**Kick-off: enclosed delta 3D printer for rental**

An equipment rental firm wants a delta printer for plastic filament, with a closed chamber, to lend by the month to schools and design offices. Its machines travel often, meet untrained users and are put right at depots between hires. We expect to build 2,000 a year.

**What it must do**
- Print parts up to 200 mm in diameter and 300 mm tall in PLA and ABS, in 0.2 mm layers.
- Move the nozzle at 100 mm/s anywhere over that circle.
- Run the nozzle at 230 °C and the bed at 100 °C. The chamber air may reach 45 °C.
- Carry 0.2 kg on the head beyond its own equipment, for customers' sensors.
- Take 1.75 mm filament from standard 1 kg spools: 200 mm across, 68 mm wide, bore 50.5 to 55 mm.
- Print from a memory card without a computer. The job must be lit and visible, and the chamber temperature shown.

**Limits**
- 550 mm wide, 500 mm deep and 1,300 mm high with its spool, door shut; 20 kg with the spool.
- 230 V supply, 310 W. No mains wiring outside a closed, earthed, approved unit.
- Depot staff must be able to change an arm, a worn drive part or a nozzle with hand tools. They stock inch screws, so the frame should use those.

**Cost**
The aim is a factory cost of 500 euros, bought parts included. Tooling has to pay for itself at this volume.

**Who makes it**
We are a medium-sized equipment maker with machining, sheet and board cutting, plastics, finishing and assembly. Regular suppliers cover castings, forgings, extrusions, rubber, springs, pressings, printed parts and electronics.

The designer's answer:

## What the print room asks of the arms

The worst places are on the rim of the 200 mm circle. Opposite a tower, that tower's arms lie flattest and its carriage moves fastest. Beside a tower, the arms stand steepest and use up height.

The carriage axles lie on a radius of 163.25 mm and the effector's on 33 mm, so an arm spans 130.25 mm at the centre and 230.25 mm at the far rim. With 269 mm arms the far height is √(269² − 230.25²) = 139 mm. The carriage then runs 230.25/139 = 1.66 times as fast as the nozzle: 166 mm/s for the 100 mm/s asked.

## Choices that fix the layout

| Question | Taken | Weighed against it | Why that loses |
|---|---|---|---|
| Arm length | 269 mm | 240 mm | The ratio rises to 3.4; a 300 mm/s carriage gives only 88 mm/s |
| | | 320 mm | Beside a tower, print height falls to 292 mm with these towers |
| Tower drive | Toothed belt, 40 mm a turn | Screw, 8 mm lead | 166 mm/s needs 1,240 rpm of a stepper, against 250 |
| Feed motor | On the frame, with a tube to the head | On the head | The motor's 0.356 kg exceeds the whole 0.2 kg reserve |
| Base and top | 6 mm faced board | 2 mm steel | Four plates of 0.117 m² gain 5 kg, and the machine passes 20 kg |
| Chamber walls | Loose in grooves | Screwed down | Warm acrylic outgrows the towers and would pull on every screw |

The cost aim also favours board. It is cut flat without tooling, and its tabs and captive nuts replace brackets.

## Three equal towers

Each tower is a 25.4 mm T-slot extrusion, 812.8 mm long. Its foot is clamped between two motor cheeks and its head between two idler cheeks. A screw across each end sets the depth.

A carriage has two board plates and four 608 bearings in acetal tyres. The tyres roll on the tower's faces, and their ribs run in its side slots. Two rollers sit on eccentric spacers with 0.8 mm throw, turned by a 7/16 inch spanner to set the preload.

The motors stay in the base. A 20-tooth pulley gives 20 × 2 = 40 mm a turn. With 16 microsteps that is 3,200/40 = 80 steps/mm, or 0.0125 mm a step, fine enough for 0.2 mm layers.

| Axis | Needed | Available |
|---|---|---|
| Each tower | 6 N if one carriage bears the whole head (about 0.61 kg moving, estimated), and 3 N to accelerate at 5 m/s² | 0.35 N m / 6.37 mm = 55 N at rated current; 74 N peak, both at standstill |
| Extruder | Melt pressure, to be measured | 0.35 N m / 5.5 mm = 64 N at the wheel; the 41 N pinch may slip first |

## Joints that snap off

The glass-filled nylon arms end in forks that snap over pins on small aluminium blocks. The blocks turn on steel axles, and a spring clip presses each pair inward. The arms' eyes are finished in a jig after moulding, so that all six have one length.

Axles and pins each have 0.03 mm of clearance. Over both ends of an arm that adds up to 0.12 mm, the main doubt about fine layers.

## Keeping 230 °C at the nozzle

A stainless neck, 4.9 mm outside, 4.1 mm inside and 7.5 mm long, separates heater and heat sink. Its section is 5.65 mm², so it passes 16 × 5.65×10⁻⁶ × 170/0.0075 = 2 W.

The sink's eight gaps have about 4,560 mm² of fin faces. At an assumed 30 W/m²K they run 15 K above the air, so about 60 °C in a 45 °C chamber. PLA softens at about that heat and could jam in the sink. PLA jobs therefore need cooler air, from a cooler bed or a vent still to be drawn; how cool has to be tested. A 25 mm fan blows through the sink's gaps. Two 6.8 Ω resistors in parallel give 144/3.4 = 42 W.

## A flat, even bed

The heater is a 310 mm circuit board under 300 mm borosilicate glass. At 0.9 Ω it takes 160 W cold. Copper at 100 °C has about 1.3 times the resistance, which leaves about 120 W.

Two board spiders lift it 12 mm off the deck. This takes it over the 9 mm ring and leaves finger room under the six clips that hold the glass.

## Walls that may grow

From 20 to 45 °C a 724.5 mm acrylic panel grows 724.5 × 70×10⁻⁶ × 25 = 1.3 mm. The groove floors are 726 mm apart, which leaves 1.5 mm. Clear strips close the corners. The doorway is 291 mm wide between them, so the largest part comes out whole.

Without a switch, a user could open the door on a nozzle that is still heated and on carriages at 166 mm/s. A microswitch on the lower ring therefore stands behind the door, which holds its pin 0.8 mm in. The pin is 133.5 mm from the hinge, so it is fully out once the door's free edge has opened 0.8 × 314.5/133.5 = 1.9 mm. The lead drops through the deck to the controller, where the contact feeds the gates of both heaters and of the tower motors' step pulses. An open door or a broken lead cuts the heat, and the motors hold the carriages where they are. After the door is shut, nothing may start again until the knob is pressed. The contact alone doesn't ensure this; the controller needs a latch, which isn't in the model yet.

Whether the shut door keeps the pin in far enough is to be tested. The pin pushes on the door's lower edge, 146 mm below the nearest magnet, where 3 mm acrylic gives an estimated 1 mm per newton. The walls have another 0.4 mm of play in their grooves. Even a light switch of 0.3 N may then be left with only 0.8 − 0.3 − 0.4 = 0.1 mm, and the heat would stay off until that edge is stiffened.

The nozzle is changed hot, with the door open. For this, depots alone get a key: a plug for the controller, behind its cover, that bridges the contact for the nozzle's heater only.

## Pieces, materials and processes

| Pieces | Material | Process, and what it asks |
|---|---|---|
| Plates, cheeks, posts, covers, spool holder, carriage plates | MDF, melamine-faced | Laser; all features through the sheet |
| Ring bars and corners | MDF, 9 mm | Routed; grooves open to one face |
| Panels, door, display face, face plates, extruder cover | Acrylic | Laser |
| Corner trims | Acrylic, 1.5 mm | Laser, then bent hot |
| Towers | Aluminium 6063-T6 | Extruded, sawn, bore ends countersunk, anodised |
| Corner strips; rear trims | PC; ABS | Profile, sawn |
| Arms, carriers, effector, extruder body and lever, belt clamps and adjusters | PA6-GF30 | Moulded; draft and thin walls |
| Roller sleeves, spacers, handwheel | Acetal | Moulded |
| Legs, knob; foot pads | ABS; TPE | Moulded |
| Joint blocks, heat sink, heater block, hot-end spacers, tube adapter | Aluminium 6061-T6 | Turned or milled |
| Axles; axle clips | Stainless 304; 301 | Cold-formed and ground; stamped |
| Barrier, drive wheel; nozzle | Stainless 303; brass C360 | Turned |
| Lever spring | Stainless 304 | Coiled |
| Fan and blower shrouds | ABS | Printed; openings face several ways |
| Bed heater, controller | FR4 | Circuit boards |

With 48,000 roller sleeves and 12,000 arms a year, moulds should pay, but tool prices have yet to show it. The shrouds are needed once per machine and would need several slides, so they are printed.

## Bought parts and power

Four NEMA 17 motors, 21 608 bearings, pulleys, belts, fans, lamps, a chamber thermometer and a display with a card slot are standard items. So is the 450 W computer supply. Its earthed case holds the mains inlet and fuse, and only low voltage leaves it. The controller takes at most 22 A at 12 V, or 264 W.

## Wires up the towers

Loose cores climb the towers' 5.2 mm bores and get their contacts afterwards. The hot end's two 1.8 mm and two 1.0 mm cores fill 31 % of theirs. A mesh sleeve hangs from the top to the head. There the hot end's cores end in a latched plug, and the fans' leads run on to the fans. The bed's four leads pass through a clip under the deck, which keeps their pull off the solder pads.

## Building and servicing

1. Put feet, supply, fan, motor mounts and posts on the floor plate; close the deck.
2. Fit lower ring, door switch, bed, glass and towers.
3. Slide on the carriages; fit the effector and snap on the arms.
4. Stand the walls in their grooves and lower the finished top onto the towers. Its clamp screws go in through the doorway and slots in the side panels.
5. Thread and tension the belts; fit trims, covers, lid and door.

An arm snaps off. A belt has two open ends under one clamp, so it comes out without taking down a tower. The nozzle has a 10 mm hexagon.

## Check against the brief

| Target | Verdict |
|---|---|
| 200 mm diameter, 300 mm tall | Met: 343 mm at the rim, 375 mm at the centre |
| 100 mm/s everywhere | Geometry gives 181 mm/s at the worst rim point with carriages at 300 mm/s; motor force at speed to be tested |
| 0.2 mm layers | To be tested, because of the joint play |
| Nozzle 230 °C | To be tested; the PTFE liner allows little more |
| Bed 100 °C | To be tested; estimated 91 to 102 °C over a 240 mm circle. Cool zones need narrower heater tracks |
| Air at 45 °C | Panels have room to grow; PLA jobs need cooler air; board under the hot bed to be tested for ageing |
| 0.2 kg on the head | To be tested: the motors have 55 N at standstill for about 9 N before friction, but an off-centre sensor may tilt the head within the joints' play |
| Filament and spool | Met: the widest bore leaves 7.7 mm over the lid |
| Card, light, view, temperature | Met: SD slot in the display's side, three 5 W lamps, clear door and panels, thermometer probe 10 mm into the chamber |
| 550 × 500 × 1,300 mm | Met: about 488 × 452 × 1,182 mm |
| 20 kg | 16.5 kg estimated, to which a full spool adds at most about 1.3 kg; to be weighed |
| 230 V, 310 W | To be tested: 264 W at 85 % supply efficiency is about 311 W, just over the limit. The controller must hold the bed's power back while the nozzle heats up |
| Mains enclosed | Met by the layout; the supply's approval papers are still needed |
| Frequent travel | Not shown: packing that holds head and door must be designed, then shaken and dropped |
| Hand tools, inch screws | Met for the frame; motors, extruder, bed and hot end keep metric threads |
| 2,000 a year, 500 euros | Not costed; parts and moulds must be priced before release. Untooled board, repeated tower parts and the computer supply serve it |

One weak spot I can't accept: the door has no lock, so users can still reach a nozzle at 230 °C and a bed at 100 °C just after the switch has cut their heat. This need is missed. Before release the door needs a lock that opens only when nozzle and bed are cool enough to touch. Still to be worked out are the lock and its place, how it stays shut when power fails over a hot bed, its share of a supply without margin, and a stiffer free edge, because 3 mm acrylic held at one point can be bent open. The model doesn't have this lock. The rocker on the front already cuts all heaters and motors, and serves as the stop.

Weak spots that stay open:
- The motors have no brakes, and the carriages may sink when power goes. If they do so in a test with 0.2 kg on the head, the towers need brakes.
- One carriage cannot run its full stroke alone; the others must follow.
- Just beyond a 240 mm circle the blower meets a side panel, so firmware must limit the travel.
- Cut board edges must be kept dry in transport, so they need a sealing coat.

design.py (build123d, millimetres) builds the pieces and their assembly, and ends with product, the parts list, where each made piece names the folder of its shop programs. Its other words: bodies: what moves as one, the first standing still; joins: how the copies of a body hold; joints: a tree, each at 0 in the pose drawn; stops: copies that meet at the end of a range; loops: pins that close a linkage; couples: gears, screws, belts and cables; followers: pushed along until they touch; springs: their two ends; cables: drawn only; order: each copy with the way it comes from, and how far; show: about six seconds of the product at work; yearly: how many are made in a year; spec: the ratings, loads, sizes and flows of such a product; drives: what moves each axis; tools: tool points with their payload. Part 1 of 4:

FILE: design.py
import math
from collections import defaultdict
from contextlib import contextmanager

from build123d import *


# Linkage
TOWERS = {"X": 120, "Y": 240, "Z": 0}  # turn of each tower's frame, in which the tower stands on +y
SIDES = {"front": 0, "controller": 120, "supply": 240}  # turn of each side's frame, in which the side faces -y
TOWER_R, CARRIAGE_R, EFFECTOR_R = 198.25, 163.25, 33
ARM_L, ARM_T = 269, 25  # between pivots; each arm's distance from the middle of its pair
EFFECTOR_AT = (-14, 14, 220)  # middle of the effector, at the level of its axles
SLOPE_LOW, SLOPE_HIGH, SWING = 20, 92, 31  # limits of an arm, in degrees

# Sheets and levels
BOARD = 6
RING_T, PANEL_T, TRIM_T = 9, 3, 1.5
FOOT_H, BASE_H, CHAMBER_H, TOP_H = 19, 140, 718, 55
FLOOR_TOP = FOOT_H + BOARD
DECK_Z = FLOOR_TOP + BASE_H
DECK_TOP = DECK_Z + BOARD
CHAMBER_Z = DECK_TOP + RING_T
TOP_Z = CHAMBER_Z + CHAMBER_H + RING_T
TOP_TOP = TOP_Z + BOARD
LID_Z = TOP_TOP + TOP_H
LID_TOP = LID_Z + BOARD
PLAY = 0.3  # of tabs in slots
DRAFT = 1

# Fasteners: diameter and pitch of the unified threads, and their holes
NO2, NO4, NO6, NO10, QUARTER = (2.2, 0.454), (2.8, 0.635), (3.5, 0.794), (4.8, 0.794), (6.35, 1.27)
HOLE2, HOLE4, HOLE6, HOLE10, HOLE_QUARTER, HOLE_M3 = 2.4, 3.1, 3.8, 5.1, 6.7, 3.4
PILOT4, PILOT6 = 2.2, 2.9
NUT6_AF, NUT6_H, NUT10_AF, NUT10_H, WASHER_T = 7.9, 4.4, 9.5, 3.2, 0.8
NUT_AT, NUT_SLOT = 11, 21  # a captive nut's seat and its slot's end, from the board's edge
SHORT_NUT_AT, SHORT_SLOT = 5, 12
TNUT4, TNUT6, TNUT10 = 4.2, 4.8, 6.4  # barrels of the T-nuts

# Outline of base and top: a triangle with round corners
LOBE_C, TRIM_R, PLATE_R = 111, 105, 109.5
FLAT_Y = LOBE_C / 2 + TRIM_R  # outer face of the trims' straight tails
FLAT_X = LOBE_C * math.cos(math.radians(30))
TAIL_X = 82
POST_Y = FLAT_Y - TRIM_T - BOARD / 2
POST_X, POST_IN, POST_OUT, POST_TAB, POST_EAR = 88, 78, 97, (64, 76), 12
COVER_W = 196
THUMB_Z, TRIM_SCREW_Z = DECK_Z - 32, FLOOR_TOP + 45
FOOT_AT = (50, 185)

# Towers: 1 inch T-slot section
TOWER_W, TOWER_L, TOWER_TOP = 25.4, 812.8, 918
SLOT_W, LIP, LIP_BEVEL, TOWER_CORE, TOWER_BORE, TOWER_CORNER, BORE_MOUTH = 6.5, 2.2, 0.5, 9, 5.2, 1.5, 6.8
TOWER_FOOT = TOWER_TOP - TOWER_L
HALF = TOWER_W / 2
CHEEK_T = HALF + BOARD / 2  # middle of a cheek
CHEEK_OUT = TOWER_R + HALF
BASE_CLAMPS, TOP_CLAMPS = (120, 150), (862, 886)
MOTOR_CHEEK_IN, CHEEK_TABS, CHEEK_SCREW_R = 102, ((110, 130), (180, 200)), 155
IDLER_CHEEK_IN, IDLER_CHEEK_TAB, IDLER_SCREW_R, LID_SCREW_R = 124, (130, 155), 134, 199
CHEEK_NECK_R, CHEEK_TOE_R, CHEEK_LOW, CHEEK_KNEE = 143, 163, 851, 897
BELT_WINDOW_R, DEPTH_STOP_R = 160, 205
BASE_STOP, TOP_STOP = (DEPTH_STOP_R, TOWER_FOOT - NO6[0] / 2), (DEPTH_STOP_R, TOWER_TOP + NO6[0] / 2)  # a screw across each end of a tower
WIRE_HOLE, BASE_WIRE_AT, TOP_WIRE_AT = 11, (198, 86), (199, 935)

# Carriages: heights are from the axle
PLATE_GAP, CARRIAGE_W, CARRIAGE_TOP, CARRIAGE_LOW, WAIST = 31.8, 80, 12, -72, 3
INNER_FACE_R = TOWER_R - PLATE_GAP / 2 - BOARD
BEARING_BORE, BEARING_D, BEARING_W = 8, 22, 7  # 608ZZ
ROLLER_T, ROLLER_Z, ECCENTRIC = 25.4, (-17, -57), 0.8
ROLLER_D, RIB_D, ROLLER_W, SLEEVE_LIP = 2 * (ROLLER_T - HALF), 28.4, 15, 2
SPACER_D, SPIGOT_D, SPIGOT_L, ECCENTRIC_AF = 10, 7.98, 3.2, 11
CLAMP_Z, CLAMP_T, CLAMP_SIZE, CLAMP_EAR, CLAMP_WALL, BELT_SQUEEZE = -33, 8.5, (25, 22), 2.4, 1.7, 0.1
PAD_W, PAD_T, PAD_SKIN, PAD_RIDGES = 6.4, 8, 1.8, 11  # the carrier's tail under the belt
AXLE_D, AXLE_L, AXLE_CHAMFER, CHANNEL_W = 3.17, 79.4, 0.4, 3.3
NECK_D, NECK_W, NECK_X, SEAT_RIB = 2.6, 1.55, 5.2, 2.4  # two ridges in its seat locate an axle by its necks
AXLE_Z = INNER_FACE_R - CARRIAGE_R  # over the carrier's back
BLOCK_L, BLOCK_W, BLOCK_CORNER, BLOCK_BORE = 15, 8, 1, 3.2
PIN_D, PIN_L, PIN_CHAMFER = 3.47, 2.2, 0.3  # runs in the reamed eye of an arm with 0.03 of play
LUG_T = ARM_T - BLOCK_L / 2 - 0.1
CARRIER_SIZE, CARRIER_WALL = (66, 22), 2.4
CARRIER_X, CARRIER_SCREW_Y, CARRIER_SEAT, KEEPER_Y = 10.5, 6.5, 8, 4.2
STOP_AT, STOP_BOSS, STOP_FLOOR, STOP_SEAT = (9.5, 5.3), (8.5, 19), 9.7, 21.1  # end-stop screw: place, boss, hole and head
CLIP_T, CLIP_W, CLIP_REACH, CLIP_BEND, CLIP_HOLE, CLIP_LEAN = 0.6, 6, 9.6, 3.6, 3.4, 35

# Arms
ARM_THICK, FORK_GAP, PRONG, FORK_L, EYE_D, EYE_HOLE, EYE_PROUD = 6, 8.2, 2.5, 28, 8, 3.5, 0.1
ARM_W = 13.5
CHORD, STRUT, BAYS = 1.8, 1.5, 15

# Belts: radius and height of each wheel
BELT_W, BELT_T, BELT_PITCH, BELT_TOOTH, PULLEY_TEETH = 6, 1.4, 2, 0.7, 20  # GT2
PULLEY_R = round(PULLEY_TEETH * BELT_PITCH / (2 * math.pi) - BELT_T / 2, 2)  # the middle of the belt lies on the pitch circle
IDLER_R = INNER_FACE_R - PAD_T + BEARING_D / 2
TOP_IDLER, FOOT_IDLER, BACK_IDLER = (IDLER_R, 932), (IDLER_R, 62), (IDLER_R - BEARING_D - BELT_T, 90)
MOTOR_AT = (128, 57)
MOTOR_SIDE = {"X": -1, "Y": 1, "Z": 1}  # the motors keep clear of the supply
MOTOR_W, MOTOR_L, MOTOR_HOLES, MOTOR_TAP, MOTOR_PILOT, SHAFT_D, SHAFT_FLAT, SHAFT_L = 42.3, 48, 31, 4.5, 22, 5, 2, 24  # NEMA 17
ADJUSTER_W, ADJUSTER_T, ADJUSTER_LUG, JACK_SEAT = 12, 3, (13, 20.2), 10
SWITCH_R, SWITCH_Z, SWITCH_PITCH, SWITCH_T = INNER_FACE_R - STOP_AT[1], 858, 9.5, 6.4
SWITCH_FACE, PLUNGER_D, PLUNGER_L, PLUNGER_TRAVEL = 7, 2, 4, 1
SWITCH_TAB = 8  # from its middle tab to the common and the normally closed one

# Effector and hot end: heights are from the axles
EFFECTOR_TOP, EFFECTOR_H, EFFECTOR_SKIN, EFFECTOR_WALL = 5.5, 9.5, 2.6, 2.2
EFFECTOR_FLAT, EFFECTOR_TIP, EFFECTOR_NOSE, EFFECTOR_HOLE, KEEPER_T = 22.5, 32, 38, 34, 9
STANDOFF_R, STANDOFF_D, STANDOFF_BORE, STANDOFF_L, STANDOFF_CHAMFER = 25, 6.35, 3.7, 25.4, 0.3
MOUNT_Z, MOUNT_FLAT, MOUNT_WIRES = EFFECTOR_TOP + STANDOFF_L, 23, (15, 7)
MOUNT_NOTCH = (14, 13)  # width and floor of the notch in which the head's plug stands
HEAD_SOCKET_Y, HEAD_SOCKET_W, HEAD_SOCKET_Z, HEAD_PLUG_TOP = 17.5, 6.85, (-12, 5), 13  # heights are from the top of its shelf
PANEL_CUT, EAR_CUT, SHELF_T = (7.2, 7.2), (10.9, 4.1), 2  # cut-out and panel of a four-way Micro-Fit 3.0 housing
SHELF_W, SHELF_Y = 18, (9.5, 13.5, 24)  # the shelf's width; its root, the front of its free leg, and its rear edge
HEAD_D, HEAD_AF, HEAD_Z, HEAD_L, HEAD_STUD, HEAD_PITCH = 22, 19, 8, 37, 12, 1.25
FIN_ROOT, FIN_T, FIN_GAP, FIN_GAPS = 11, 1, 1.5, 8
DISC_SPRING = (12.2, 23, 1)  # DIN 2093, drawn flat: it gives 1.5 kN and follows the board by 0.6 as that settles
BARRIER_D, BARRIER_NECK, BARRIER_STUD, BARRIER_STUD_L, BARRIER_BORE, LINER_D = 10, (4.9, 7.5), 8, 10, 4.1, 4
HEATER_SIZE, HEATER_TOP, HEATER_TURN, RESISTOR_X, RESISTOR_D, THERMISTOR_X = (25, 15, 20), -1, 120, 8.4, 5.5, (5.4, -5.1)
NOZZLE_DROP, NOZZLE_AF, NOZZLE_HEX, NOZZLE_BORE, ORIFICE, NOZZLE_TIP, NOZZLE_FLOOR = 29, 10, (3.5, 7.5), 2, 0.5, 1.2, 1.6
FAN_T, HOT_FAN_W, HOT_FAN_Y, BLOWER_W, BLOWER_X, BLOWER_Z, SHROUD_WALL = 10, 25, 14.4, 30, 37, -11.8, 1.4
SHROUD_Z, HOT_FAN_HOLES, DUCT_D, DUCT_LIP, COLLAR_H = EFFECTOR_TOP + 0.2, 20, HEAD_D + 2, 6, 10
FAN_PILOT, FAN_LEAD_IN = 1.8, 0.4  # for the fan's two 2.2 tapping screws
BLOWER_SEAT, BLOWER_TURN, BLOWER_MOUTH, SHROUD_SCREW_Y = -7.5, 30, 20, 7.2
SPOUT_X, SPOUT_H, SPOUT_LAND, SPOUT_SLOPE = 14.5, 3.5, 3, 20
HORN_AT, HORN_D, HORN_H, BLOWER_LEAD_D = (50.4, -1.5), 4, 7, 3  # the blower's lead is tied to a horn on its shroud
BLOWER_LEAD_AT = (HORN_AT[0], HORN_AT[1] + (HORN_D + BLOWER_LEAD_D) / 2)
TIE_W, TIE_T, LOOM_TIE_Z, LEAD_TIE_Z = 2.5, 1, 57.5, -6

# Bed
HEATER_D, HEATER_T, GLASS_D, GLASS_T, BED_SCREW_R = 310, 2, 300, 3, 150
BED_SPACERS = 2  # they lift the bed over the ring, and leave room for a finger under each clip
HEATER_Z = DECK_TOP + BED_SPACERS * BOARD
GLASS_Z = HEATER_Z + HEATER_T
CLIP_GRIP_R, CLIP_TURN, HANDLE_SLOPE = 146, 22, 5  # a clip on each side of a tower, where the ring stands back from the bed
TRACK_PITCH, TRACK_GAP, TRACK_TURNS = 6.4, 0.5, 10  # the heater's double spiral
LEAD_TURN = 12  # the places below are turned by it, with x toward the heater's leads
HEATER_PADS = ((2 * (TRACK_TURNS + 1) * TRACK_PITCH, 0), ((2 * TRACK_TURNS + 1) * TRACK_PITCH - 0.5, 14))
SENSOR_AT, SENSOR_PADS = (-TRACK_PITCH, 0), ((-5, -7), (-2, -9))  # in the eye of the turn that joins the two spirals
BED_WIRES_R, BED_WIRES, SENSOR_WAY = 121, 14, 6  # the leads' hole in the deck, and the gap in the spacers' hubs
LEAD_CLIP_R, LEAD_CLIP_BORE, LEAD_CLIP_SCREW, DRIVER_HOLE = 90, 6.35, 10, 10  # squeezes the four sleeved leads, and takes their pull off the pads
LEAD_SCREW_AT = (LEAD_CLIP_R, -LEAD_CLIP_SCREW)

# Enclosure
RING_LONG, RING_SHORT, RING_IN_R, RING_BED_R, SEAM_X = 182, 241, 92, 157.5, 80
GROOVE_IN, GROOVE_W, GROOVE_DEEP, GROOVE_BEVEL, BAR_SCREW = 6, 3.8, 4, 0.6, (55, 154.5)
WALL_LONG, WALL_SHORT = RING_LONG - GROOVE_IN, RING_SHORT - GROOVE_IN
STRIP_LEG, STRIP_WALL, STRIP_GAP, STRIP_ROOT, STRIP_BEVEL = 24, 1.1, 3.5, 2.5, 0.5
STRIP_T = STRIP_GAP + 2 * STRIP_WALL
STRIP_H = CHAMBER_H - 1.5  # plastics grow more than the towers when the chamber is warm
PANEL_H, PANEL_CORNER = STRIP_H + 2 * GROOVE_DEEP, 4
KEY_SLOT = (16, 12.5)  # in the side panels, for the screws that clamp the top to the towers
REAR_TRIM_D, REAR_TRIM_WALL, REAR_TRIM_FLAT, REAR_TRIM_X = 13, 2, 6, 58
DOOR_X, DOOR_H, HINGE_X, KNUCKLE_D, LEAF_W = (-161, 150), 726, 153.5, 6, 16
MAGNET_X, MAGNET_Z, MAGNET_D = -154, (-210, 210), 4  # the two pairs hold 8 N
DOOR_GAP, DOOR_WIRE_AT, DOOR_WIRE_HOLE = 0.2, (44, -157.5), 5  # from the shut door to its switch; the way of the switch's lead
DOOR_SWITCH_AT = (20, DOOR_GAP + SWITCH_FACE - RING_LONG)

# Display: its frame lies in the sloping face, with y up the slope
FACE_TILT, FACE_AT, FACE_W, FACE_Y = 15, (-191.5, 98), 160, (-70, 64)
LCD_X, LCD_BEZEL, LCD_VIEW, LCD_HOLES, LCD_BACK = -14.5, (97, 40), (76, 26), (93, 55), 10
CONTROLS_X, BUZZER_Y, KNOB_Y, BUTTON_Y = 61, 24, 1, -19
ROCKER_AT = (40, -50)
WEDGE_X, FACE_SCREWS, WEDGE_TABS, WEDGE_SCREW_Z, WEDGE_Z = 73, (43, -55), ((34, 50), (128, DECK_Z - POST_EAR - PLAY)), 68, (30, 160)
WEDGE_TONGUE = (25, 10)  # reaches under a post's ear, and keeps the display from tipping out when its screws are off
CARD_Z, CARD_NOTCH = -17.4, (36, 5.5)  # the SD card's level behind the face; room along and before it
READOUT_TURN, READOUT_SIZE = 17.5, (26, 20)

# Inside the base
SUPPLY_SIZE, SUPPLY_Y, SUPPLY_SCREW_X, SUPPLY_TAB = (150, 86, 140), 141, 84, (12, 34)
SUPPLY_HOLES = ((-69, 37), (69, 37), (-69, -27), (45, -37))  # ATX
INLET_X, INLET, INLET_PINS, INLET_PIN, PLUG_L = -40, (24.2, 16.2, 17), ((-7, -2), (7, -2), (0, 2)), (2, 4, 12), 44  # IEC 60320 C14
PCB_SIZE, PCB_T, PCB_CORNER, PCB_HOLE, PCB_HOLES, PCB_Z, PCB_GAP = (124, 104), 1.6, 3, 3.2, (114, 94), 97, 11
DRIVER_PITCH, DRIVERS = 21, ("motor Z", "motor X", "motor Y", "extruder", "spare motor")
SOCKETS = {"supply": (-55, -22), "bed": (-25, -28.8), "hot end": (-25, -8.5), "lamps": (-55, 13), "head fans": (-40, 18), "base fan": (-28, 18),
           "hot-end sensor": (-6, 18), "bed sensor": (-6, 9), "switches": (55, -26), "display 1": (14, -45), "display 2": (37, -45), "USB": (50, 4.2),
           **{name: (n * DRIVER_PITCH - 37.5, 46.5) for n, name in enumerate(DRIVERS)}}
BASE_FAN_W, BASE_FAN_Y, BASE_FAN_HOLES = 40, 118, 32

# Extruder and spool lie in two parallel upright planes: x runs outward in them, y is up
FEED_TURN, EXTRUDER_AT, EXTRUDER_LEAN = 30, (86, 803), -15
BRACKET = [(39, TOP_Z), (38, 830), (28, 768), (104, 745), (122, 834), (137, TOP_Z)]
BRACKET_SCREWS, BRACKET_TAB, BRACKET_EYES, BRACKET_EYE = (54, 104), (61, 97), (83, 854, 12, 15), (6.5, 8)
BODY_X, BODY_Y, BODY_BASE, BODY_H, BODY_WALL, BOX_TOP = (-25, 21), (-44, 21), 3, 16, 2.4, -20
BODY_SCREWS, BODY_BOSS = ((-19.8, -32), (15.8, -32)), 8
BODY_ROOT, BODY_NOOK = BODY_WALL / 2, 1.5  # inside radii at the foot of its walls and between them
SEAT_ROOT, SEAT_NOOK = 0.8, 1  # the same round the spring's seat, where a screw's head stands close
FILAMENT_X, FILAMENT_Z, WHEEL_D, WHEEL_BORE, WHEEL_CHAMFER, WHEEL_Z, WHEEL_SCREW_Z = -6.2, 9.5, 11, 5.02, 0.4, (4, 17), 14.5
PIVOT, PIVOT_D, PINCH_X, LEVER_WEB, LEVER_STOP_Y = (-MOTOR_HOLES / 2, MOTOR_HOLES / 2), 6.5, -12, 13, 10
LEVER_OPEN, LEVER_SHUT, LEVER_REST = -5, 3, (9.6, 11.8)  # its stops, and the wall that is the open one; at 0 it rests on the filament
LEVER_THUMB = (-15, 27), (-8, 32), (3, 31), (17, 36)  # shoulder, hump, dip and tip of the thumb rest
SPRING_X, SPRING_D, SPRING_Y, SPRING_POCKET, SPRING_SEAT_D = 5.5, 6.5, (13.5, 27.5), 1.5, 6.9
ADAPTER_D, ADAPTER_NOSE, ADAPTER_NECK, ADAPTER_Y = 13, 7, 9, (-47, -8)
ADAPTER_CHAMFER = 1  # clears the radii in the body's box
GUIDE_D, FUNNEL_D, FUNNEL_W, FUNNEL_Y = 2.2, 4.8, 7.4, (6.5, 16.5)  # the inlet over the pinch: bore, mouth, block, and ends of the bore
GEAR_MODULE, GEAR_TEETH, GEAR_W = 1.5, 15, 5
SPOOL_D, SPOOL_BORE, SPOOL_W = 200, 55, 68  # the usual 1 kg spool, with the widest of its bores
SPOOL_X, SPOOL_Y, SPOOL_ARM = 88, 25, 135
BRACE_X, BRACE_W, BRACE_H, BRACE_SCREW, BRACE_TAB, SPOOL_SCREW_X, SPOOL_TAB = 35, 150, 76, 42, (54, 68), 54, (66, 80)
POST_HEAD, POST_EYE, POST_SLOT, POST_BOLT = (4, 28), (16, 121), (15, 100), (17, 68)
FILAMENT_AT, FILAMENT_TUBE, MOTOR_WIRE_AT = (106, -14), (3, 5, 2 * BOARD + TOP_H + 16), (108, 46)  # a tube leads the filament through the top
LAMP_R, LAMP_Z, LAMP_D, LEAD_D, GRIP_D = 148, 763, 50, 5, 10
SLEEVE_AT, SLEEVE_D = (0, 62), 9.5
SLEEVE_NECK, SLEEVE_HOLE = 6, 12.7  # glue-lined shrink tube draws the mesh tight on its cores where the bush grips it

# Cores, over their thin-wall insulation: 26, 22, 20 and 18 AWG; the bed's 14 and 24 AWG; a jacketed four-core 22 AWG
CORE, MOTOR_CORE, BLOCK_CORE, HEAVY_CORE, BED_CORE, SENSOR_CORE, MOTOR_CABLE = 1, 1.3, 1.5, 1.8, 2.8, 1.6, 4.4

UP, DOWN, SUBTRACT = (0, 0, 1), (0, 0, -1), Mode.SUBTRACT
ON = (Align.CENTER, Align.CENTER, Align.MIN)
UNDER = (Align.CENTER, Align.CENTER, Align.MAX)
COS30 = math.cos(math.radians(30))


def turned(x, y, degrees):
    c, s = math.cos(math.radians(degrees)), math.sin(math.radians(degrees))
    return x * c - y * s, x * s + y * c


def half_side(own, other):
    """Half the length of a side of a three-fold hexagon, from its own and its neighbours' distance to the centre."""
    return (other - own / 2) / COS30


def hexagon(front, back):
    """Corners of a hexagon with sides at -front on y and at +back on y, three of each."""
    return [turned(s * half_side(front, back), -front, a) for a in SIDES.values() for s in (-1, 1)]


def span(x, y, mode=Mode.ADD):
    """A rectangle between two x and two y."""
    with Locations((sum(x) / 2, sum(y) / 2)):
        Rectangle(abs(x[1] - x[0]), abs(y[1] - y[0]), mode=mode)


def holes(d, *points):
    with Locations(*points):
        Circle(d / 2, mode=SUBTRACT)


def slot(x, y):
    """The slot for a tab that spans these x and y."""
    span((min(x) - PLAY / 2, max(x) + PLAY / 2), (min(y) - PLAY / 2, max(y) + PLAY / 2), SUBTRACT)


def across(middle, thickness=BOARD):
    return middle - thickness / 2, middle + thickness / 2


def nut_slot(x, y, heading, seat=NUT_AT, depth=NUT_SLOT, hole=HOLE6, nut=(NUT6_AF, NUT6_H)):
    """A screw's slot that runs in from an edge at this heading, crossed by the slot of its captive nut."""
    with Locations(Pos(x, y) * Rot(0, 0, heading)):
        span((-1, depth), across(0, hole), SUBTRACT)
        span((seat, seat + nut[1] + PLAY), across(0, nut[0] + PLAY), SUBTRACT)


def lobed(radius, mode=Mode.ADD):
    """The round-cornered triangle of base and top."""
    with BuildSketch(mode=Mode.PRIVATE) as outline:
        RegularPolygon(LOBE_C, 3, rotation=90)
        offset(amount=radius)
    add(outline.sketch, mode=mode)


def near(sketch, *points):
    """The corners of a sketch that lie nearest to these points."""
    return [sketch.vertices().sort_by_distance((*p, 0))[0] for p in points]


def spun(*profile, mode=Mode.ADD):
    """Revolves an outline of (radius, z) about z."""
    with BuildSketch(Plane.XZ, mode=Mode.PRIVATE) as section:
        Polygon(*profile, align=None)
    revolve(section.sketch.faces(), Axis.Z, mode=mode)


def roots(part, z):
    """The inside corners in which walls stand on a floor at this height."""
    return [e for e in part.edges().filter_by_position(Axis.Z, z, z) if e.is_interior]


def point_depth(d):
    """Length of the point of a 118 degree drill."""
    return d / 2 / math.tan(math.radians(59))


# ---------------------------------------------------------------- base

def post_marks():
    """Slots and holes that the six base posts take in floor and deck."""
    for turn in SIDES.values():
        with Locations(Rot(0, 0, turn)):
            for s in (-1, 1):
                slot([s * x for x in POST_TAB], across(-POST_Y))
                holes(HOLE6, (s * POST_X, -POST_Y))


def cheek_marks():
    """Slots and holes that the six motor cheeks take in floor and deck."""
    for turn in TOWERS.values():
        with Locations(Rot(0, 0, turn)):
            for s in (-1, 1):
                for tab in CHEEK_TABS:
                    slot(across(s * CHEEK_T), tab)
                holes(HOLE6, (s * CHEEK_T, CHEEK_SCREW_R))


def make_floor_plate():
    with BuildPart() as plate:
        with BuildSketch():
            lobed(PLATE_R)
            post_marks()
            cheek_marks()
            holes(DRIVER_HOLE, turned(*LEAD_SCREW_AT, LEAD_TURN))  # a driver reaches the lead clip's screw through it
            holes(HOLE10, *[turned(s * FOOT_AT[0], FOOT_AT[1], a) for a in TOWERS.values() for s in (-1, 1)])
            with Locations(Rot(0, 0, SIDES["supply"])):
                for s in (-1, 1):
                    slot([s * x for x in SUPPLY_TAB], across(-SUPPLY_Y - BOARD / 2))
                    holes(HOLE6, (s * SUPPLY_SCREW_X, -SUPPLY_Y - BOARD / 2))
            with Locations(Rot(0, 0, SIDES["controller"]) * Pos(0, -BASE_FAN_Y)):  # air inlet
                holes(HOLE6, *[(s * BASE_FAN_HOLES / 2, s * BASE_FAN_HOLES / 2) for s in (-1, 1)])
                for y, length in ((-12, 20), (0, 36), (12, 20)):
                    with Locations((0, y)):
                        SlotOverall(length, 7, mode=SUBTRACT)
        extrude(amount=BOARD)
    return plate.part


def make_deck():
    with BuildPart() as plate:
        with BuildSketch():
            lobed(PLATE_R)
            post_marks()
            cheek_marks()
            for turn in TOWERS.values():
                with Locations(Rot(0, 0, turn)):
                    slot(across(0, TOWER_W), (BELT_WINDOW_R + 2, CHEEK_OUT))
            holes(HOLE6, *[turned(s * BAR_SCREW[0], -BAR_SCREW[1], a) for a in SIDES.values() for s in (-1, 1)])
            holes(DOOR_WIRE_HOLE, DOOR_WIRE_AT)
            with PolarLocations(BED_SCREW_R, 6, 30):
                Circle(TNUT4 / 2, mode=SUBTRACT)
            with Locations(Rot(0, 0, LEAD_TURN)):
                holes(BED_WIRES, (BED_WIRES_R, 0))
                holes(TNUT6, LEAD_SCREW_AT)
        extrude(amount=BOARD)
    return plate.part


def make_motor_cheek():
    """x is the radius from the machine's axis, y the height over the table."""
    with BuildPart() as cheek:
        with BuildSketch():
            span((MOTOR_CHEEK_IN, CHEEK_OUT), (FLOOR_TOP, DECK_Z))
            for tab in CHEEK_TABS:
                span(tab, (FOOT_H, DECK_TOP))
            nut_slot(CHEEK_SCREW_R, FLOOR_TOP, 90)
            nut_slot(CHEEK_SCREW_R, DECK_Z, -90)
            holes(MOTOR_PILOT + 0.4, MOTOR_AT)  # NEMA 17 face
            with Locations(MOTOR_AT), GridLocations(MOTOR_HOLES, MOTOR_HOLES, 2, 2):
                Circle(HOLE_M3 / 2, mode=SUBTRACT)
            holes(HOLE6, FOOT_IDLER, BACK_IDLER, BASE_STOP)
            holes(HOLE_QUARTER, *[(TOWER_R, z) for z in BASE_CLAMPS])
            holes(WIRE_HOLE, BASE_WIRE_AT)
        extrude(amount=BOARD)
    return cheek.part


def make_base_post():
    """x is the distance from the middle of the side, y the height over the floor plate"""
    with BuildPart() as post:
        with BuildSketch():
            span((POST_IN, POST_OUT), (0, BASE_H))
            for y, way in ((0, 1), (BASE_H, -1)):
                span((POST_TAB[0], POST_IN), (y, y + way * POST_EAR))
                span(POST_TAB, (y, y - way * BOARD))
                nut_slot(POST_X, y, way * 90)
            holes(TNUT10, (POST_X, THUMB_Z - FLOOR_TOP))
            holes(PILOT4, (POST_X, TRIM_SCREW_Z - FLOOR_TOP))
        extrude(amount=BOARD)
    return post.part


TRIM_NOTCH = (11, 17)


def trim(height, screw_holes, notches, window=None):
    """A strip bent round a tower's corner, with a straight tail at each end; the origin is the middle of the bend."""
    with BuildPart() as strip:
        with BuildSketch():
            Circle(TRIM_R)
            Circle(TRIM_R - TRIM_T, mode=SUBTRACT)
            Polygon((0, 0), turned(0, 2 * TRIM_R + 10, -60), turned(0, 2 * TRIM_R + 10, 60), align=None, mode=Mode.INTERSECT)
            for s in (-1, 1):
                with Locations(Rot(0, 0, -s * 60)):
                    span((0, s * (FLAT_X - TAIL_X)), (TRIM_R - TRIM_T, TRIM_R))
        extrude(amount=height)
        for s in (-1, 1):
            for z, d in screw_holes:
                with Locations(Rot(0, 0, -s * 60) * Pos(s * (FLAT_X - POST_X), TRIM_R, z) * Rot(90, 0, 0)):
                    Cylinder(d / 2, 4 * TRIM_T, mode=SUBTRACT)
            for z in notches:  # clear of the posts' captive nuts
                with Locations(Rot(0, 0, -s * 60) * Pos(s * (FLAT_X - TAIL_X), TRIM_R, z)):
                    Box(2 * TRIM_NOTCH[0], 4 * TRIM_T, 2 * TRIM_NOTCH[1], mode=SUBTRACT)
        if window:
            with Locations(Rot(0, 0, window) * Pos(0, TRIM_R, height / 2)):
                Box(READOUT_SIZE[0] + PLAY, 8 * TRIM_T, READOUT_SIZE[1] + PLAY, mode=SUBTRACT)
    return strip.part


TRIM_GAP = 0.2  # over and under trims and covers
BASE_TRIM_HOLES = ((THUMB_Z - FLOOR_TOP - TRIM_GAP, HOLE10), (TRIM_SCREW_Z - FLOOR_TOP - TRIM_GAP, HOLE4))
TOP_TRIM_HOLES = ((TOP_H / 2 - TRIM_GAP, HOLE6),)


def make_base_trim():
    return trim(BASE_H - 2 * TRIM_GAP, BASE_TRIM_HOLES, (0, BASE_H - 2 * TRIM_GAP))


def cover_blank():
    """A cover of the base, with y the height over the table."""
    span(across(0, COVER_W), (FLOOR_TOP + TRIM_GAP, DECK_Z - TRIM_GAP))
    holes(HOLE10, (-POST_X, THUMB_Z), (POST_X, THUMB_Z))
    holes(7, (-POST_X, TRIM_SCREW_Z), (POST_X, TRIM_SCREW_Z))  # room for the heads of the trim screws


def make_supply_cover():
    with BuildPart() as cover:
        with BuildSketch():
            cover_blank()
            with Locations((INLET_X, FLOOR_TOP + SUPPLY_SIZE[1] / 2)):
                RectangleRounded(40, 34, 4, mode=SUBTRACT)  # passes an IEC C13 plug
            with Locations((26, FLOOR_TOP + SUPPLY_SIZE[1] / 2)), GridLocations(14, 1, 5, 1):
                SlotOverall(56, 7, 90, mode=SUBTRACT)
        extrude(amount=BOARD)
    return cover.part


def make_controller_cover():
    with BuildPart() as cover:
        with BuildSketch():
            cover_blank()
            with Locations((0, PCB_Z)):
                with GridLocations(*PCB_HOLES, 2, 2):
                    Circle(TNUT4 / 2, mode=SUBTRACT)
                with GridLocations(16, 1, 5, 1):
                    SlotOverall(70, 7, 90, mode=SUBTRACT)
                with Locations((-SOCKETS["USB"][0], SOCKETS["USB"][1])):
                    RectangleRounded(16, 16, 2, mode=SUBTRACT)  # the upright USB B socket on the board's back stands in it
        extrude(amount=BOARD)
    return cover.part


def make_supply_plate():
    with BuildPart() as plate:
        with BuildSketch():
            span(across(0, 2 * SUPPLY_SCREW_X + 18), (0, SUPPLY_SIZE[1] + 8))
            for s in (-1, 1):
                span([s * x for x in SUPPLY_TAB], (-BOARD, 0))
                nut_slot(s * SUPPLY_SCREW_X, 0, 90)
            with Locations((0, SUPPLY_SIZE[1] / 2)):
                RectangleRounded(122, 60, 8, mode=SUBTRACT)
                holes(HOLE6, *SUPPLY_HOLES)
        extrude(amount=BOARD)
    return plate.part


LEG_H, LEG_D, LEG_WALL, PAD_WALL, PAD_H = 16, (25, 22), 2.5, 2, 8


def leg_radius(z):
    return (LEG_D[0] + (LEG_D[1] - LEG_D[0]) * z / LEG_H) / 2


def make_leg():
    """A cup that hangs under the floor plate by its bottom; z points down."""
    with BuildPart() as leg:
        spun((HOLE10 / 2, 0), (leg_radius(0), 0), (leg_radius(LEG_H), LEG_H), (leg_radius(LEG_H) - 2, LEG_H),
             (leg_radius(LEG_H) - LEG_WALL, LEG_WALL), (HOLE10 / 2, LEG_WALL))
    return leg.part


def make_foot_pad():
    """A rubber cap whose plug is pushed into the leg's mouth; z points up from the table."""
    sole, plug = FOOT_H - LEG_H, leg_radius(LEG_H) - 2
    with BuildPart() as pad:
        spun((0, 0), (leg_radius(LEG_H) - 0.8, 0), (leg_radius(LEG_H) - 0.05, 0.8), (leg_radius(LEG_H), sole), (plug + 0.3, sole), (plug + 0.05, PAD_H),
             (plug - PAD_WALL, PAD_H), (plug - PAD_WALL - 0.2, sole), (0, sole))
    return pad.part


# ---------------------------------------------------------------- display

def on_face(y, z=0):
    """Depth and height in the machine of a point of the display's face."""
    dy, dz = turned(-z, y, -FACE_TILT)
    return FACE_AT[0] + dy, FACE_AT[1] + dz


def make_display_frame():
    with BuildPart() as frame:
        with BuildSketch():
            cover_blank()
            with Locations((0, FACE_AT[1] - 2)):
                RectangleRounded(122, 92, 6, mode=SUBTRACT)
            for s in (-1, 1):
                for tab in WEDGE_TABS:
                    slot(across(s * WEDGE_X), tab)
                holes(HOLE6, (s * WEDGE_X, WEDGE_SCREW_Z))
        extrude(amount=BOARD)
    return frame.part


def make_display_wedge():
    """x is the machine's y, and y its height."""
    back, (y0, z0) = -FLAT_Y - BOARD, on_face(0, -PANEL_T)
    front = [(y0 + (z - z0) * math.tan(math.radians(FACE_TILT)), z) for z in WEDGE_Z]
    with BuildPart() as wedge:
        with BuildSketch():
            Polygon(front[0], (back, WEDGE_Z[0]), (back, WEDGE_Z[1]), front[1], align=None)
            for tab in WEDGE_TABS:
                span((back, -FLAT_Y), tab)
            span((-FLAT_Y, WEDGE_TONGUE[0] - FLAT_Y), (WEDGE_TABS[1][1] - WEDGE_TONGUE[1], WEDGE_TABS[1][1]))
            nut_slot(back, WEDGE_SCREW_Z, 180)
            for y in FACE_SCREWS:
                nut_slot(*on_face(y, -PANEL_T), -FACE_TILT, SHORT_NUT_AT - 0.5, SHORT_SLOT - 1)
            with Locations(Pos(on_face(0, CARD_Z + CARD_NOTCH[1])) * Rot(0, 0, -FACE_TILT)):
                RectangleRounded(40, CARD_NOTCH[0], 4, align=(Align.MIN, Align.CENTER), mode=SUBTRACT)  # the SD socket stands in it, flush with the outer face
        extrude(amount=BOARD)
    return wedge.part


def make_display_face():
    with BuildPart() as face:
        with BuildSketch() as outline:
            span(across(0, FACE_W), FACE_Y)
            fillet(outline.vertices(), 3)
            with Locations((LCD_X, 0)):
                Rectangle(LCD_BEZEL[0] + 1.5, LCD_BEZEL[1] + 1.5, mode=SUBTRACT)
                with GridLocations(*LCD_HOLES, 2, 2):
                    Circle(HOLE4 / 2, mode=SUBTRACT)
            for y, d in ((BUZZER_Y, 13), (KNOB_Y, 8), (BUTTON_Y, 11)):
                holes(d, (CONTROLS_X, y))
            holes(HOLE6, *[(s * WEDGE_X, y) for s in (-1, 1) for y in FACE_SCREWS])
            with Locations(ROCKER_AT):
                Rectangle(19.2, 12.9, mode=SUBTRACT)  # panel cut-out of a 21 x 15 rocker
        extrude(amount=PANEL_T)
    return face.part


KNOB_D, KNOB_H, KNOB_BORE, KNOB_FLAT, KNOB_DEEP = 14, 11, 5, 1.5, 8.5


def d_bore(d, flat, mouth, floor):
    """Cuts a seat for a shaft with a flat. Three crush ribs rise along it, to 0.25 tight on the diameter."""
    inward, room = math.copysign(1, floor - mouth), 0.13
    with BuildSketch(Plane((0, 0, mouth), (1, 0, 0), (0, 0, inward)), mode=Mode.PRIVATE) as section:
        Circle(d / 2 + room)
        span((flat + room, d), across(0, 2 * d), SUBTRACT)
    extrude(Plane((0, 0, mouth), (1, 0, 0), (0, 0, inward)) * section.sketch_local, abs(floor - mouth), taper=DRAFT / 2, mode=SUBTRACT)
    with Locations(*[Pos(*turned(radius + 0.5, 0, turn), floor) * Rot(90 + 90 * inward, 0, 0) for radius, turn in ((flat, 0), (d / 2, 120), (d / 2, 240))]):
        Cone(0.63, 0.55, abs(floor - mouth) - 1, align=ON)


def make_knob():
    with BuildPart() as knob:
        Cone(KNOB_D / 2, KNOB_D / 2 - 0.5, KNOB_H, align=ON)
        fillet(knob.edges().sort_by(Axis.Z)[-1], 1.5)
        spun((KNOB_BORE / 2 + 1.4, 0), (KNOB_D / 2 - 1.5, 0), (KNOB_D / 2 - 1.85, KNOB_DEEP), (KNOB_BORE / 2 + 1.55, KNOB_DEEP), mode=SUBTRACT)
        d_bore(KNOB_BORE, KNOB_FLAT, 0, KNOB_DEEP)
    return knob.part


# ---------------------------------------------------------------- towers and top

def tower_slot():
    """Half of a T-slot's outline, from its mouth to its floor."""
    floor, wide = TOWER_CORE / 2, 7.25
    return [(SLOT_W / 2 + LIP_BEVEL, HALF), (SLOT_W / 2, HALF - LIP_BEVEL), (SLOT_W / 2, HALF - LIP), (wide, HALF - LIP), (wide, wide + 1.45), (floor - 1.45, floor)]


def make_tower():
    with BuildPart() as tower:
        with BuildSketch():
            RectangleRounded(TOWER_W, TOWER_W, TOWER_CORNER)
            Circle(TOWER_BORE / 2, mode=SUBTRACT)
            with PolarLocations(0, 4):
                Polygon(*reversed(tower_slot()), *[(-x, y) for x, y in tower_slot()], align=None, mode=SUBTRACT)
        extrude(amount=TOWER_L)
        chamfer([e for e in tower.edges().filter_by(GeomType.CIRCLE) if e.is_closed], (BORE_MOUTH - TOWER_BORE) / 2)  # spares the wires
    return tower.part


def make_idler_cheek():
    """x is the radius from the machine's axis, y the height over the table."""
    with BuildPart() as cheek:
        with BuildSketch() as outline:
            Polygon((CHEEK_TOE_R, CHEEK_LOW), (CHEEK_OUT, CHEEK_LOW), (CHEEK_OUT, LID_Z), (IDLER_CHEEK_IN, LID_Z), (IDLER_CHEEK_IN, TOP_TOP),
                    (CHEEK_NECK_R, TOP_TOP), (CHEEK_NECK_R, CHEEK_KNEE), align=None)
            fillet(near(outline, (CHEEK_OUT, CHEEK_LOW)), 8)
            span(IDLER_CHEEK_TAB, (LID_Z, LID_TOP))
            span(across(IDLER_R, ADJUSTER_W + 1), (TOP_IDLER[1] + JACK_SEAT, LID_Z), SUBTRACT)
            nut_slot(IDLER_SCREW_R, TOP_TOP, 90)
            nut_slot(LID_SCREW_R, LID_Z, -90, SHORT_NUT_AT, SHORT_SLOT, HOLE10, (NUT10_AF, NUT10_H))
            with Locations(TOP_IDLER):
                SlotOverall(10, 4.4, 90, mode=SUBTRACT)  # the idler rises in it to tension the belt
            holes(HOLE_QUARTER, *[(TOWER_R, z) for z in TOP_CLAMPS])
            holes(HOLE2, *[(r, SWITCH_Z) for r in across(SWITCH_R, SWITCH_PITCH)])
            holes(HOLE6, TOP_STOP)
            holes(WIRE_HOLE, TOP_WIRE_AT)
        extrude(amount=BOARD)
    return cheek.part


def make_belt_adjuster():
    """Hangs on the top idler's screw; its jack screw bears on the cheek's edge"""
    with BuildPart() as adjuster:
        with BuildSketch():
            span(across(0, ADJUSTER_W), (0, ADJUSTER_LUG[1]))
            Circle(ADJUSTER_W / 2)
            holes(HOLE6, (0, 0))
        extrude(amount=ADJUSTER_T)
        with BuildSketch():
            span(across(0, 7), ADJUSTER_LUG)
        extrude(amount=-BOARD - 0.5, taper=DRAFT)
        with Locations(Pos(0, sum(ADJUSTER_LUG) / 2, -BOARD / 2) * Rot(90, 0, 0)):
            Cylinder(PILOT6 / 2, ADJUSTER_LUG[1] - ADJUSTER_LUG[0], mode=SUBTRACT)
    return adjuster.part


TERMINAL_AT, PROBE_AT, PROBE_D, PROBE_L = (-70, 20), (70, -45), 4, 18
TERMINAL_WAYS = (-9, 9)  # plus and minus of the lamp branch, one each side of the strip's screw


def make_top_plate():
    with BuildPart() as plate:
        with BuildSketch():
            lobed(PLATE_R)
            for turn in TOWERS.values():
                with Locations(Rot(0, 0, turn)):
                    slot(across(0, TOWER_W), (BELT_WINDOW_R - 2, CHEEK_OUT))
                    for s in (-1, 1):
                        slot(across(s * CHEEK_T), (CHEEK_NECK_R, CHEEK_OUT))
                        holes(HOLE6, (s * CHEEK_T, IDLER_SCREW_R))
                        slot([s * x for x in POST_TAB], across(-POST_Y))
                        holes(HOLE6, (s * POST_X, -POST_Y), (s * BAR_SCREW[0], -BAR_SCREW[1]))
                    holes(GRIP_D, (0, -LAMP_R))
            with Locations(Rot(0, 0, FEED_TURN)):
                slot(BRACKET_TAB, across(0))
                holes(HOLE6, *[(x, 0) for x in BRACKET_SCREWS])
                holes(GRIP_D, FILAMENT_AT)
                holes(8, MOTOR_WIRE_AT)
            holes(SLEEVE_HOLE, SLEEVE_AT)
            holes(HOLE6, TERMINAL_AT)
            holes(PROBE_D + 0.2, PROBE_AT)
        extrude(amount=BOARD)
    return plate.part


def make_lid():
    with BuildPart() as lid:
        with BuildSketch():
            lobed(PLATE_R)
            for turn in TOWERS.values():
                with Locations(Rot(0, 0, turn)):
                    for s in (-1, 1):
                        slot(across(s * CHEEK_T), IDLER_CHEEK_TAB)
                        slot([s * x for x in POST_TAB], across(-POST_Y))
                    holes(HOLE10, (-CHEEK_T, LID_SCREW_R))
            with Locations(Rot(0, 0, FEED_TURN) * Pos(0, SPOOL_Y)):
                slot(SPOOL_TAB, across(0))
                holes(HOLE6, (SPOOL_SCREW_X, 0), (BRACE_X, -BRACE_SCREW), (BRACE_X, BRACE_SCREW))
                for s in (-1, 1):
                    slot(across(BRACE_X), [s * y for y in BRACE_TAB])
            holes(FILAMENT_TUBE[1] + 3, turned(*FILAMENT_AT, FEED_TURN))
        extrude(amount=BOARD)
    return lid.part


def make_top_post():
    with BuildPart() as post:
        with BuildSketch():
            span((POST_TAB[0], POST_OUT), (0, TOP_H))
            span(POST_TAB, (-BOARD, TOP_H + BOARD))
            nut_slot(POST_X, 0, 90, depth=NUT_SLOT - 2)
            holes(HOLE6, (POST_X, TOP_H / 2))
        extrude(amount=BOARD)
    return post.part


def make_top_trim():
    return trim(TOP_H - 2 * TRIM_GAP, TOP_TRIM_HOLES, (0,))


def make_readout_trim():
    return trim(TOP_H - 2 * TRIM_GAP, TOP_TRIM_HOLES, (0,), window=READOUT_TURN - 60)


def make_face_plate():
    with BuildPart() as plate:
        with BuildSketch():
            Rectangle(COVER_W, TOP_H - 2 * TRIM_GAP)
            holes(HOLE6, (-POST_X, 0), (POST_X, 0))
        extrude(amount=PANEL_T)
    return plate.part


def make_spool_post():
    """x runs outward along the spool's axis, y is the height over the lid."""
    tip, under, top, (back, front) = SPOOL_X + SPOOL_W + 2, SPOOL_ARM - 28, SPOOL_ARM + 6, POST_HEAD
    throat, waist, heel = (SPOOL_SCREW_X + 6, under), (back, 70), (back + 10, 24)
    with BuildPart() as post:
        with BuildSketch() as outline:
            Polygon((heel[0], 0), (SPOOL_TAB[1] + 2, 0), throat, (tip + 12, under), (tip + 12, top), (tip, top), (tip, SPOOL_ARM),
                    (front, SPOOL_ARM), (front, top), (back, top), waist, heel, align=None)
            fillet(near(outline, (back, top), throat, (tip + 12, under)), 12)
            fillet(near(outline, (front, top), (tip + 12, top)), 5)
            fillet(near(outline, waist, heel), 80)
            span(SPOOL_TAB, (-BOARD, 0))
            slot(across(BRACE_X), (0, BRACE_H / 2))
            nut_slot(SPOOL_SCREW_X, 0, 90)
            holes(11, POST_EYE)
            holes(HOLE6, POST_BOLT)
            with Locations(POST_SLOT):
                Rectangle(5, 12, mode=SUBTRACT)
        extrude(amount=BOARD)
    return post.part


def make_spool_brace():
    with BuildPart() as brace:
        with BuildSketch() as outline:
            Polygon((-BRACE_W / 2, 0), (BRACE_W / 2, 0), (BRACE_W / 2, 10), (12, BRACE_H), (-12, BRACE_H), (-BRACE_W / 2, 10), align=None)
            fillet(near(outline, (BRACE_W / 2, 10), (-BRACE_W / 2, 10)), 10)
            slot(across(0), (BRACE_H / 2, BRACE_H))
            for s in (-1, 1):
                span([s * x for x in BRACE_TAB], (-BOARD, 0))
                nut_slot(s * BRACE_SCREW, 0, 90)
        extrude(amount=BOARD)
    return brace.part


# ---------------------------------------------------------------- bed

def make_bed_spacer():
    """A six-armed spider; two of them hold the heater off the deck. The sensor's leads leave by the gap in its hub"""
    with BuildPart() as spacer:
        with BuildSketch():
            Circle(40)
            with PolarLocations(BED_SCREW_R / 2, 6, 30):
                SlotCenterToCenter(BED_SCREW_R, 13)
            Circle(24, mode=SUBTRACT)
            with Locations(Rot(0, 0, LEAD_TURN)):
                span((0, BED_WIRES_R / 2), across(0, SENSOR_WAY), SUBTRACT)
            with PolarLocations(BED_SCREW_R, 6, 30):
                Circle(HOLE_M3 / 2, mode=SUBTRACT)
        extrude(amount=BOARD)
    return spacer.part


FLAT_HEAD_D, FLAT_HEAD_SUNK = 6.72, 0.1  # ISO 10642 M3, whose head has the countersink's 90 degrees; the heads lie under the rim of the glass
SINK_D = FLAT_HEAD_D + 2 * FLAT_HEAD_SUNK


def make_bed_heater():
    with BuildPart() as heater:
        Cylinder(HEATER_D / 2, HEATER_T, align=ON)
        with Locations((0, 0, HEATER_T)), PolarLocations(BED_SCREW_R, 6, 30):
            CounterSinkHole(HOLE_M3 / 2, SINK_D / 2, counter_sink_angle=90)
        with Locations(turned(*SENSOR_AT, LEAD_TURN)):
            Cylinder(THERMISTOR_D / 2, HEATER_T, align=ON, mode=SUBTRACT)
    return heater.part


def make_controller_board():
    with BuildPart() as board:
        with BuildSketch():
            RectangleRounded(*PCB_SIZE, PCB_CORNER)
            with GridLocations(*PCB_HOLES, 2, 2):
                Circle(PCB_HOLE / 2, mode=SUBTRACT)
        extrude(amount=PCB_T)
    return board.part


def make_printed_part():
    """The first layers of the job on the bed."""
    with BuildPart() as job:
        with BuildSketch():
            Polygon((-75, -57), (-45, -62), (-33, -75), (52, -77), (65, -69), (77, 17), (30, 70), (-62, 72), (-79, 56), align=None)
        extrude(amount=1.8)
        with BuildSketch(Plane.XY.offset(1.8)):
            for x, y in (((-58, -22), (-48, -36)), ((-58, -40), (-26, 8)), ((-30, -4), (-28, -12)), ((-14, 14), (-64, -42)), ((22, 44), (-62, -50)),
                         ((4, 26), (-34, -8)), ((34, 54), (-40, -22)), ((34, 52), (-8, 24)), ((-60, -36), (22, 52)), ((-24, 20), (2, 50))):
                span(x, y)
        extrude(amount=1)
    return job.part


# ---------------------------------------------------------------- enclosure

def make_groove():
    """The groove that runs round a ring, with a bevelled mouth that finds the panels' edges."""
    half = GROOVE_W / 2
    with BuildPart() as groove:
        with BuildSketch(Plane.XY.offset(RING_T)):
            Polygon(*hexagon(WALL_LONG, WALL_SHORT), align=None)
            offset(amount=half + GROOVE_BEVEL)
            Polygon(*hexagon(WALL_LONG - half - GROOVE_BEVEL, WALL_SHORT - half - GROOVE_BEVEL), align=None, mode=SUBTRACT)
        extrude(amount=-GROOVE_BEVEL, taper=45)
        extrude(groove.faces().sort_by(Axis.Z)[0], GROOVE_DEEP - GROOVE_BEVEL)
    return groove.part


def ring(side):
    """A piece of the six-sided ring that the walls stand in: the bar along a side, or the corner round a tower."""
    with BuildPart() as piece:
        with BuildSketch() as outline:
            Polygon(*hexagon(RING_LONG, RING_SHORT), align=None)
            fillet(outline.vertices(), 5)
            lobed(RING_IN_R, SUBTRACT)
            Circle(RING_BED_R, mode=SUBTRACT)
            if side:
                span(across(0, 2 * SEAM_X - PLAY), (-RING_LONG - 1, 0), Mode.INTERSECT)
                holes(HOLE6, *[(s * BAR_SCREW[0], -BAR_SCREW[1]) for s in (-1, 1)])
                holes(HOLE2, *[(x, DOOR_SWITCH_AT[1]) for x in across(DOOR_SWITCH_AT[0], SWITCH_PITCH)])  # all bars are alike; the lower front one takes the door's switch
                holes(DOOR_WIRE_HOLE, DOOR_WIRE_AT)
            else:
                seam = [turned(SEAM_X, y, 120) for y in (0, -2 * RING_LONG)]
                Polygon((0, SEAM_X / COS30), seam[1], (-seam[1][0], seam[1][1]), align=None, mode=Mode.INTERSECT)
                with Locations((0, CHEEK_OUT - 19)):
                    RectangleRounded(2 * CHEEK_T + BOARD + 9, 40, 4, mode=SUBTRACT)
                holes(HOLE6, turned(POST_X, -POST_Y, 120), turned(-POST_X, -POST_Y, -120))
        extrude(amount=RING_T)
        add(make_groove(), mode=SUBTRACT)
    return piece.part


def make_ring_corner():
    return ring(side=False)


def make_ring_bar():
    return ring(side=True)


def pane(half_width, slots=()):
    """Its round corners lead the strips on."""
    with BuildPart() as panel:
        with BuildSketch():
            RectangleRounded(2 * (half_width - STRIP_ROOT - 0.5), PANEL_H, PANEL_CORNER, align=(Align.CENTER, Align.MIN))
            for at in slots:
                with Locations(at):
                    SlotOverall(*KEY_SLOT, mode=SUBTRACT)
        extrude(amount=PANEL_T)
    return panel.part

def make_side_panel():
    return pane(half_side(WALL_LONG, WALL_SHORT), [(s * half_side(WALL_LONG, TOWER_R), z - CHAMBER_Z + GROOVE_DEEP) for s in (-1, 1) for z in TOP_CLAMPS])


def make_tower_panel():
    return pane(half_side(WALL_SHORT, WALL_LONG))


def strip_outline():
    """Two channels at 120 degrees, each for a panel's edge; +y points out of the corner."""
    lip = [(STRIP_ROOT, STRIP_GAP / 2), (STRIP_LEG - 3 * STRIP_BEVEL, STRIP_GAP / 2), (STRIP_LEG, STRIP_GAP / 2 + STRIP_BEVEL), (STRIP_LEG, STRIP_T / 2)]
    right = [turned(*p, -30) for p in [*[(x, -y) for x, y in reversed(lip)], *lip]]
    return [(0, -STRIP_T / 2 / COS30), *right, (0, STRIP_T / 2 / COS30), *[(-x, y) for x, y in reversed(right)]]


def make_corner_strip():
    with BuildPart() as strip:
        with BuildSketch():
            Polygon(*strip_outline(), align=None)
        extrude(amount=STRIP_H)
    return strip.part


def make_rear_trim():
    """A tube with a flat, by which it is cemented along a corner strip"""
    with BuildPart() as tube:
        with BuildSketch():
            Circle(REAR_TRIM_D / 2)
            Circle(REAR_TRIM_D / 2 - REAR_TRIM_WALL, mode=SUBTRACT)
            span(across(0, REAR_TRIM_D), (REAR_TRIM_FLAT, REAR_TRIM_D), SUBTRACT)
        extrude(amount=STRIP_H)
    return tube.part


def make_door():
    with BuildPart() as door:
        with BuildSketch() as outline:
            span(DOOR_X, across(0, DOOR_H))
            fillet(outline.vertices(), 2)
            holes(MAGNET_D + 0.2, *[(MAGNET_X, z) for z in MAGNET_Z])
        extrude(amount=PANEL_T)
    return door.part


# ---------------------------------------------------------------- carriages and linkage

def carriage_blank():
    """A plate with waisted sides and the four roller holes; the origin is level with the axle."""
    x, middle = CARRIAGE_W / 2, (CARRIAGE_TOP + CARRIAGE_LOW) / 2
    with BuildSketch(mode=Mode.PRIVATE) as outline:
        with BuildLine():
            Line((x + 1, CARRIAGE_TOP), (-x - 1, CARRIAGE_TOP))
            ThreePointArc((-x - 1, CARRIAGE_LOW), (0, CARRIAGE_LOW + WAIST), (x + 1, CARRIAGE_LOW))
            for s in (-1, 1):
                ThreePointArc((s * (x + 1), CARRIAGE_TOP), (s * (x - WAIST), middle), (s * (x + 1), CARRIAGE_LOW))
        make_face()
        fillet(outline.vertices(), 10)
    add(outline.sketch)
    holes(HOLE6, *[(s * ROLLER_T, z) for s in (-1, 1) for z in ROLLER_Z])


def make_outer_plate():
    with BuildPart() as plate:
        with BuildSketch():
            carriage_blank()
        extrude(amount=BOARD)
    return plate.part


def make_inner_plate():
    with BuildPart() as plate:
        with BuildSketch():
            carriage_blank()
            holes(TNUT6, *[(s * CARRIER_X, -s * CARRIER_SCREW_Y) for s in (-1, 1)])
            holes(TNUT4, (-CLAMP_T, CLAMP_Z), (CLAMP_T, CLAMP_Z))
        extrude(amount=BOARD)
    return plate.part


def make_belt_clamp():
    """A saddle that holds both ends of the belt in the carrier's ridges. Its ears lie low, so that the arms swing past it"""
    roof, room = PAD_T + BELT_T - BELT_SQUEEZE, PAD_W + PLAY
    with BuildPart() as saddle:
        with BuildSketch():
            RectangleRounded(*CLAMP_SIZE, 6)
            holes(HOLE4, (-CLAMP_T, 0), (CLAMP_T, 0))
        extrude(amount=CLAMP_EAR, taper=DRAFT)
        with BuildSketch():
            Rectangle(room + 2 * CLAMP_WALL, CLAMP_SIZE[1])
        extrude(amount=roof + CLAMP_WALL, taper=DRAFT)
        with BuildSketch():
            Rectangle(room, 2 * CLAMP_SIZE[1])
        extrude(amount=roof, taper=DRAFT, mode=SUBTRACT)
    return saddle.part


def make_roller_sleeve():
    """Half a tyre for a 608 bearing. Its tread rolls on the tower's face; its 45 degree flank is guided by a bevelled lip of the slot, which keeps the halves together."""
    seat, lip, tread = BEARING_D / 2 - 0.04, BEARING_D / 2 - SLEEVE_LIP, ROLLER_D / 2
    flank = [(r, tread + SLOT_W / 2 + LIP_BEVEL - r) for r in (RIB_D / 2 - 0.05, tread)]
    with BuildPart() as sleeve:
        spun((seat + 0.3, 0), (RIB_D / 2, 0), *flank, (tread - 0.03, ROLLER_W / 2), (seat - 0.5, ROLLER_W / 2), (seat - 0.6, BEARING_W / 2 + SLEEVE_LIP),
             (lip, BEARING_W / 2 + SLEEVE_LIP), (lip, BEARING_W / 2), (seat, BEARING_W / 2), (seat, 0.3))
    return sleeve.part


def bearing_spacer(length, throw=0):
    """Stands between a plate and the inner ring of a 608 bearing, with a spigot in its bore."""
    with BuildPart() as spacer:
        spun((0, 0), (SPACER_D / 2 + 0.2, 0), (SPACER_D / 2, length), (SPIGOT_D / 2, length), (SPIGOT_D / 2, length + SPIGOT_L - 0.4),
             (SPIGOT_D / 2 - 0.4, length + SPIGOT_L), (0, length + SPIGOT_L))
        if throw:
            with BuildSketch():
                RegularPolygon(ECCENTRIC_AF / 2, 6, major_radius=False)  # for a 7/16 inch spanner
            extrude(amount=4, taper=DRAFT)
        with Locations((0, throw)):
            Cone(HOLE6 / 2 + 0.1, HOLE6 / 2 - 0.05, length + SPIGOT_L, align=ON, mode=SUBTRACT)
    return spacer.part


def make_plain_spacer():
    return bearing_spacer((PLATE_GAP - BEARING_W) / 2)


def make_eccentric_spacer():
    return bearing_spacer((PLATE_GAP - BEARING_W) / 2, ECCENTRIC)


def make_idler_spacer():
    return bearing_spacer((TOWER_W - BEARING_W) / 2)


def channel(place, length):
    """Cuts the seat of an axle that lies along x, open toward +z."""
    inner, outer = across(NECK_X, NECK_W - 0.2)
    for d, x0, x1 in ((NECK_D, -outer, outer), (AXLE_D, -length / 2, -outer), (AXLE_D, -inner, inner), (AXLE_D, outer, length / 2)):
        r = (d + CHANNEL_W - AXLE_D) / 2
        with BuildSketch(Plane(place * Pos(x0, 0, r - d / 2) * Plane.YZ.location), mode=Mode.PRIVATE) as section:
            Circle(r)
            Polygon((-r, 0), (r, 0), (r + 0.2, 8), (-r - 0.2, 8), align=None)
        extrude(section.sketch, x1 - x0, mode=SUBTRACT)
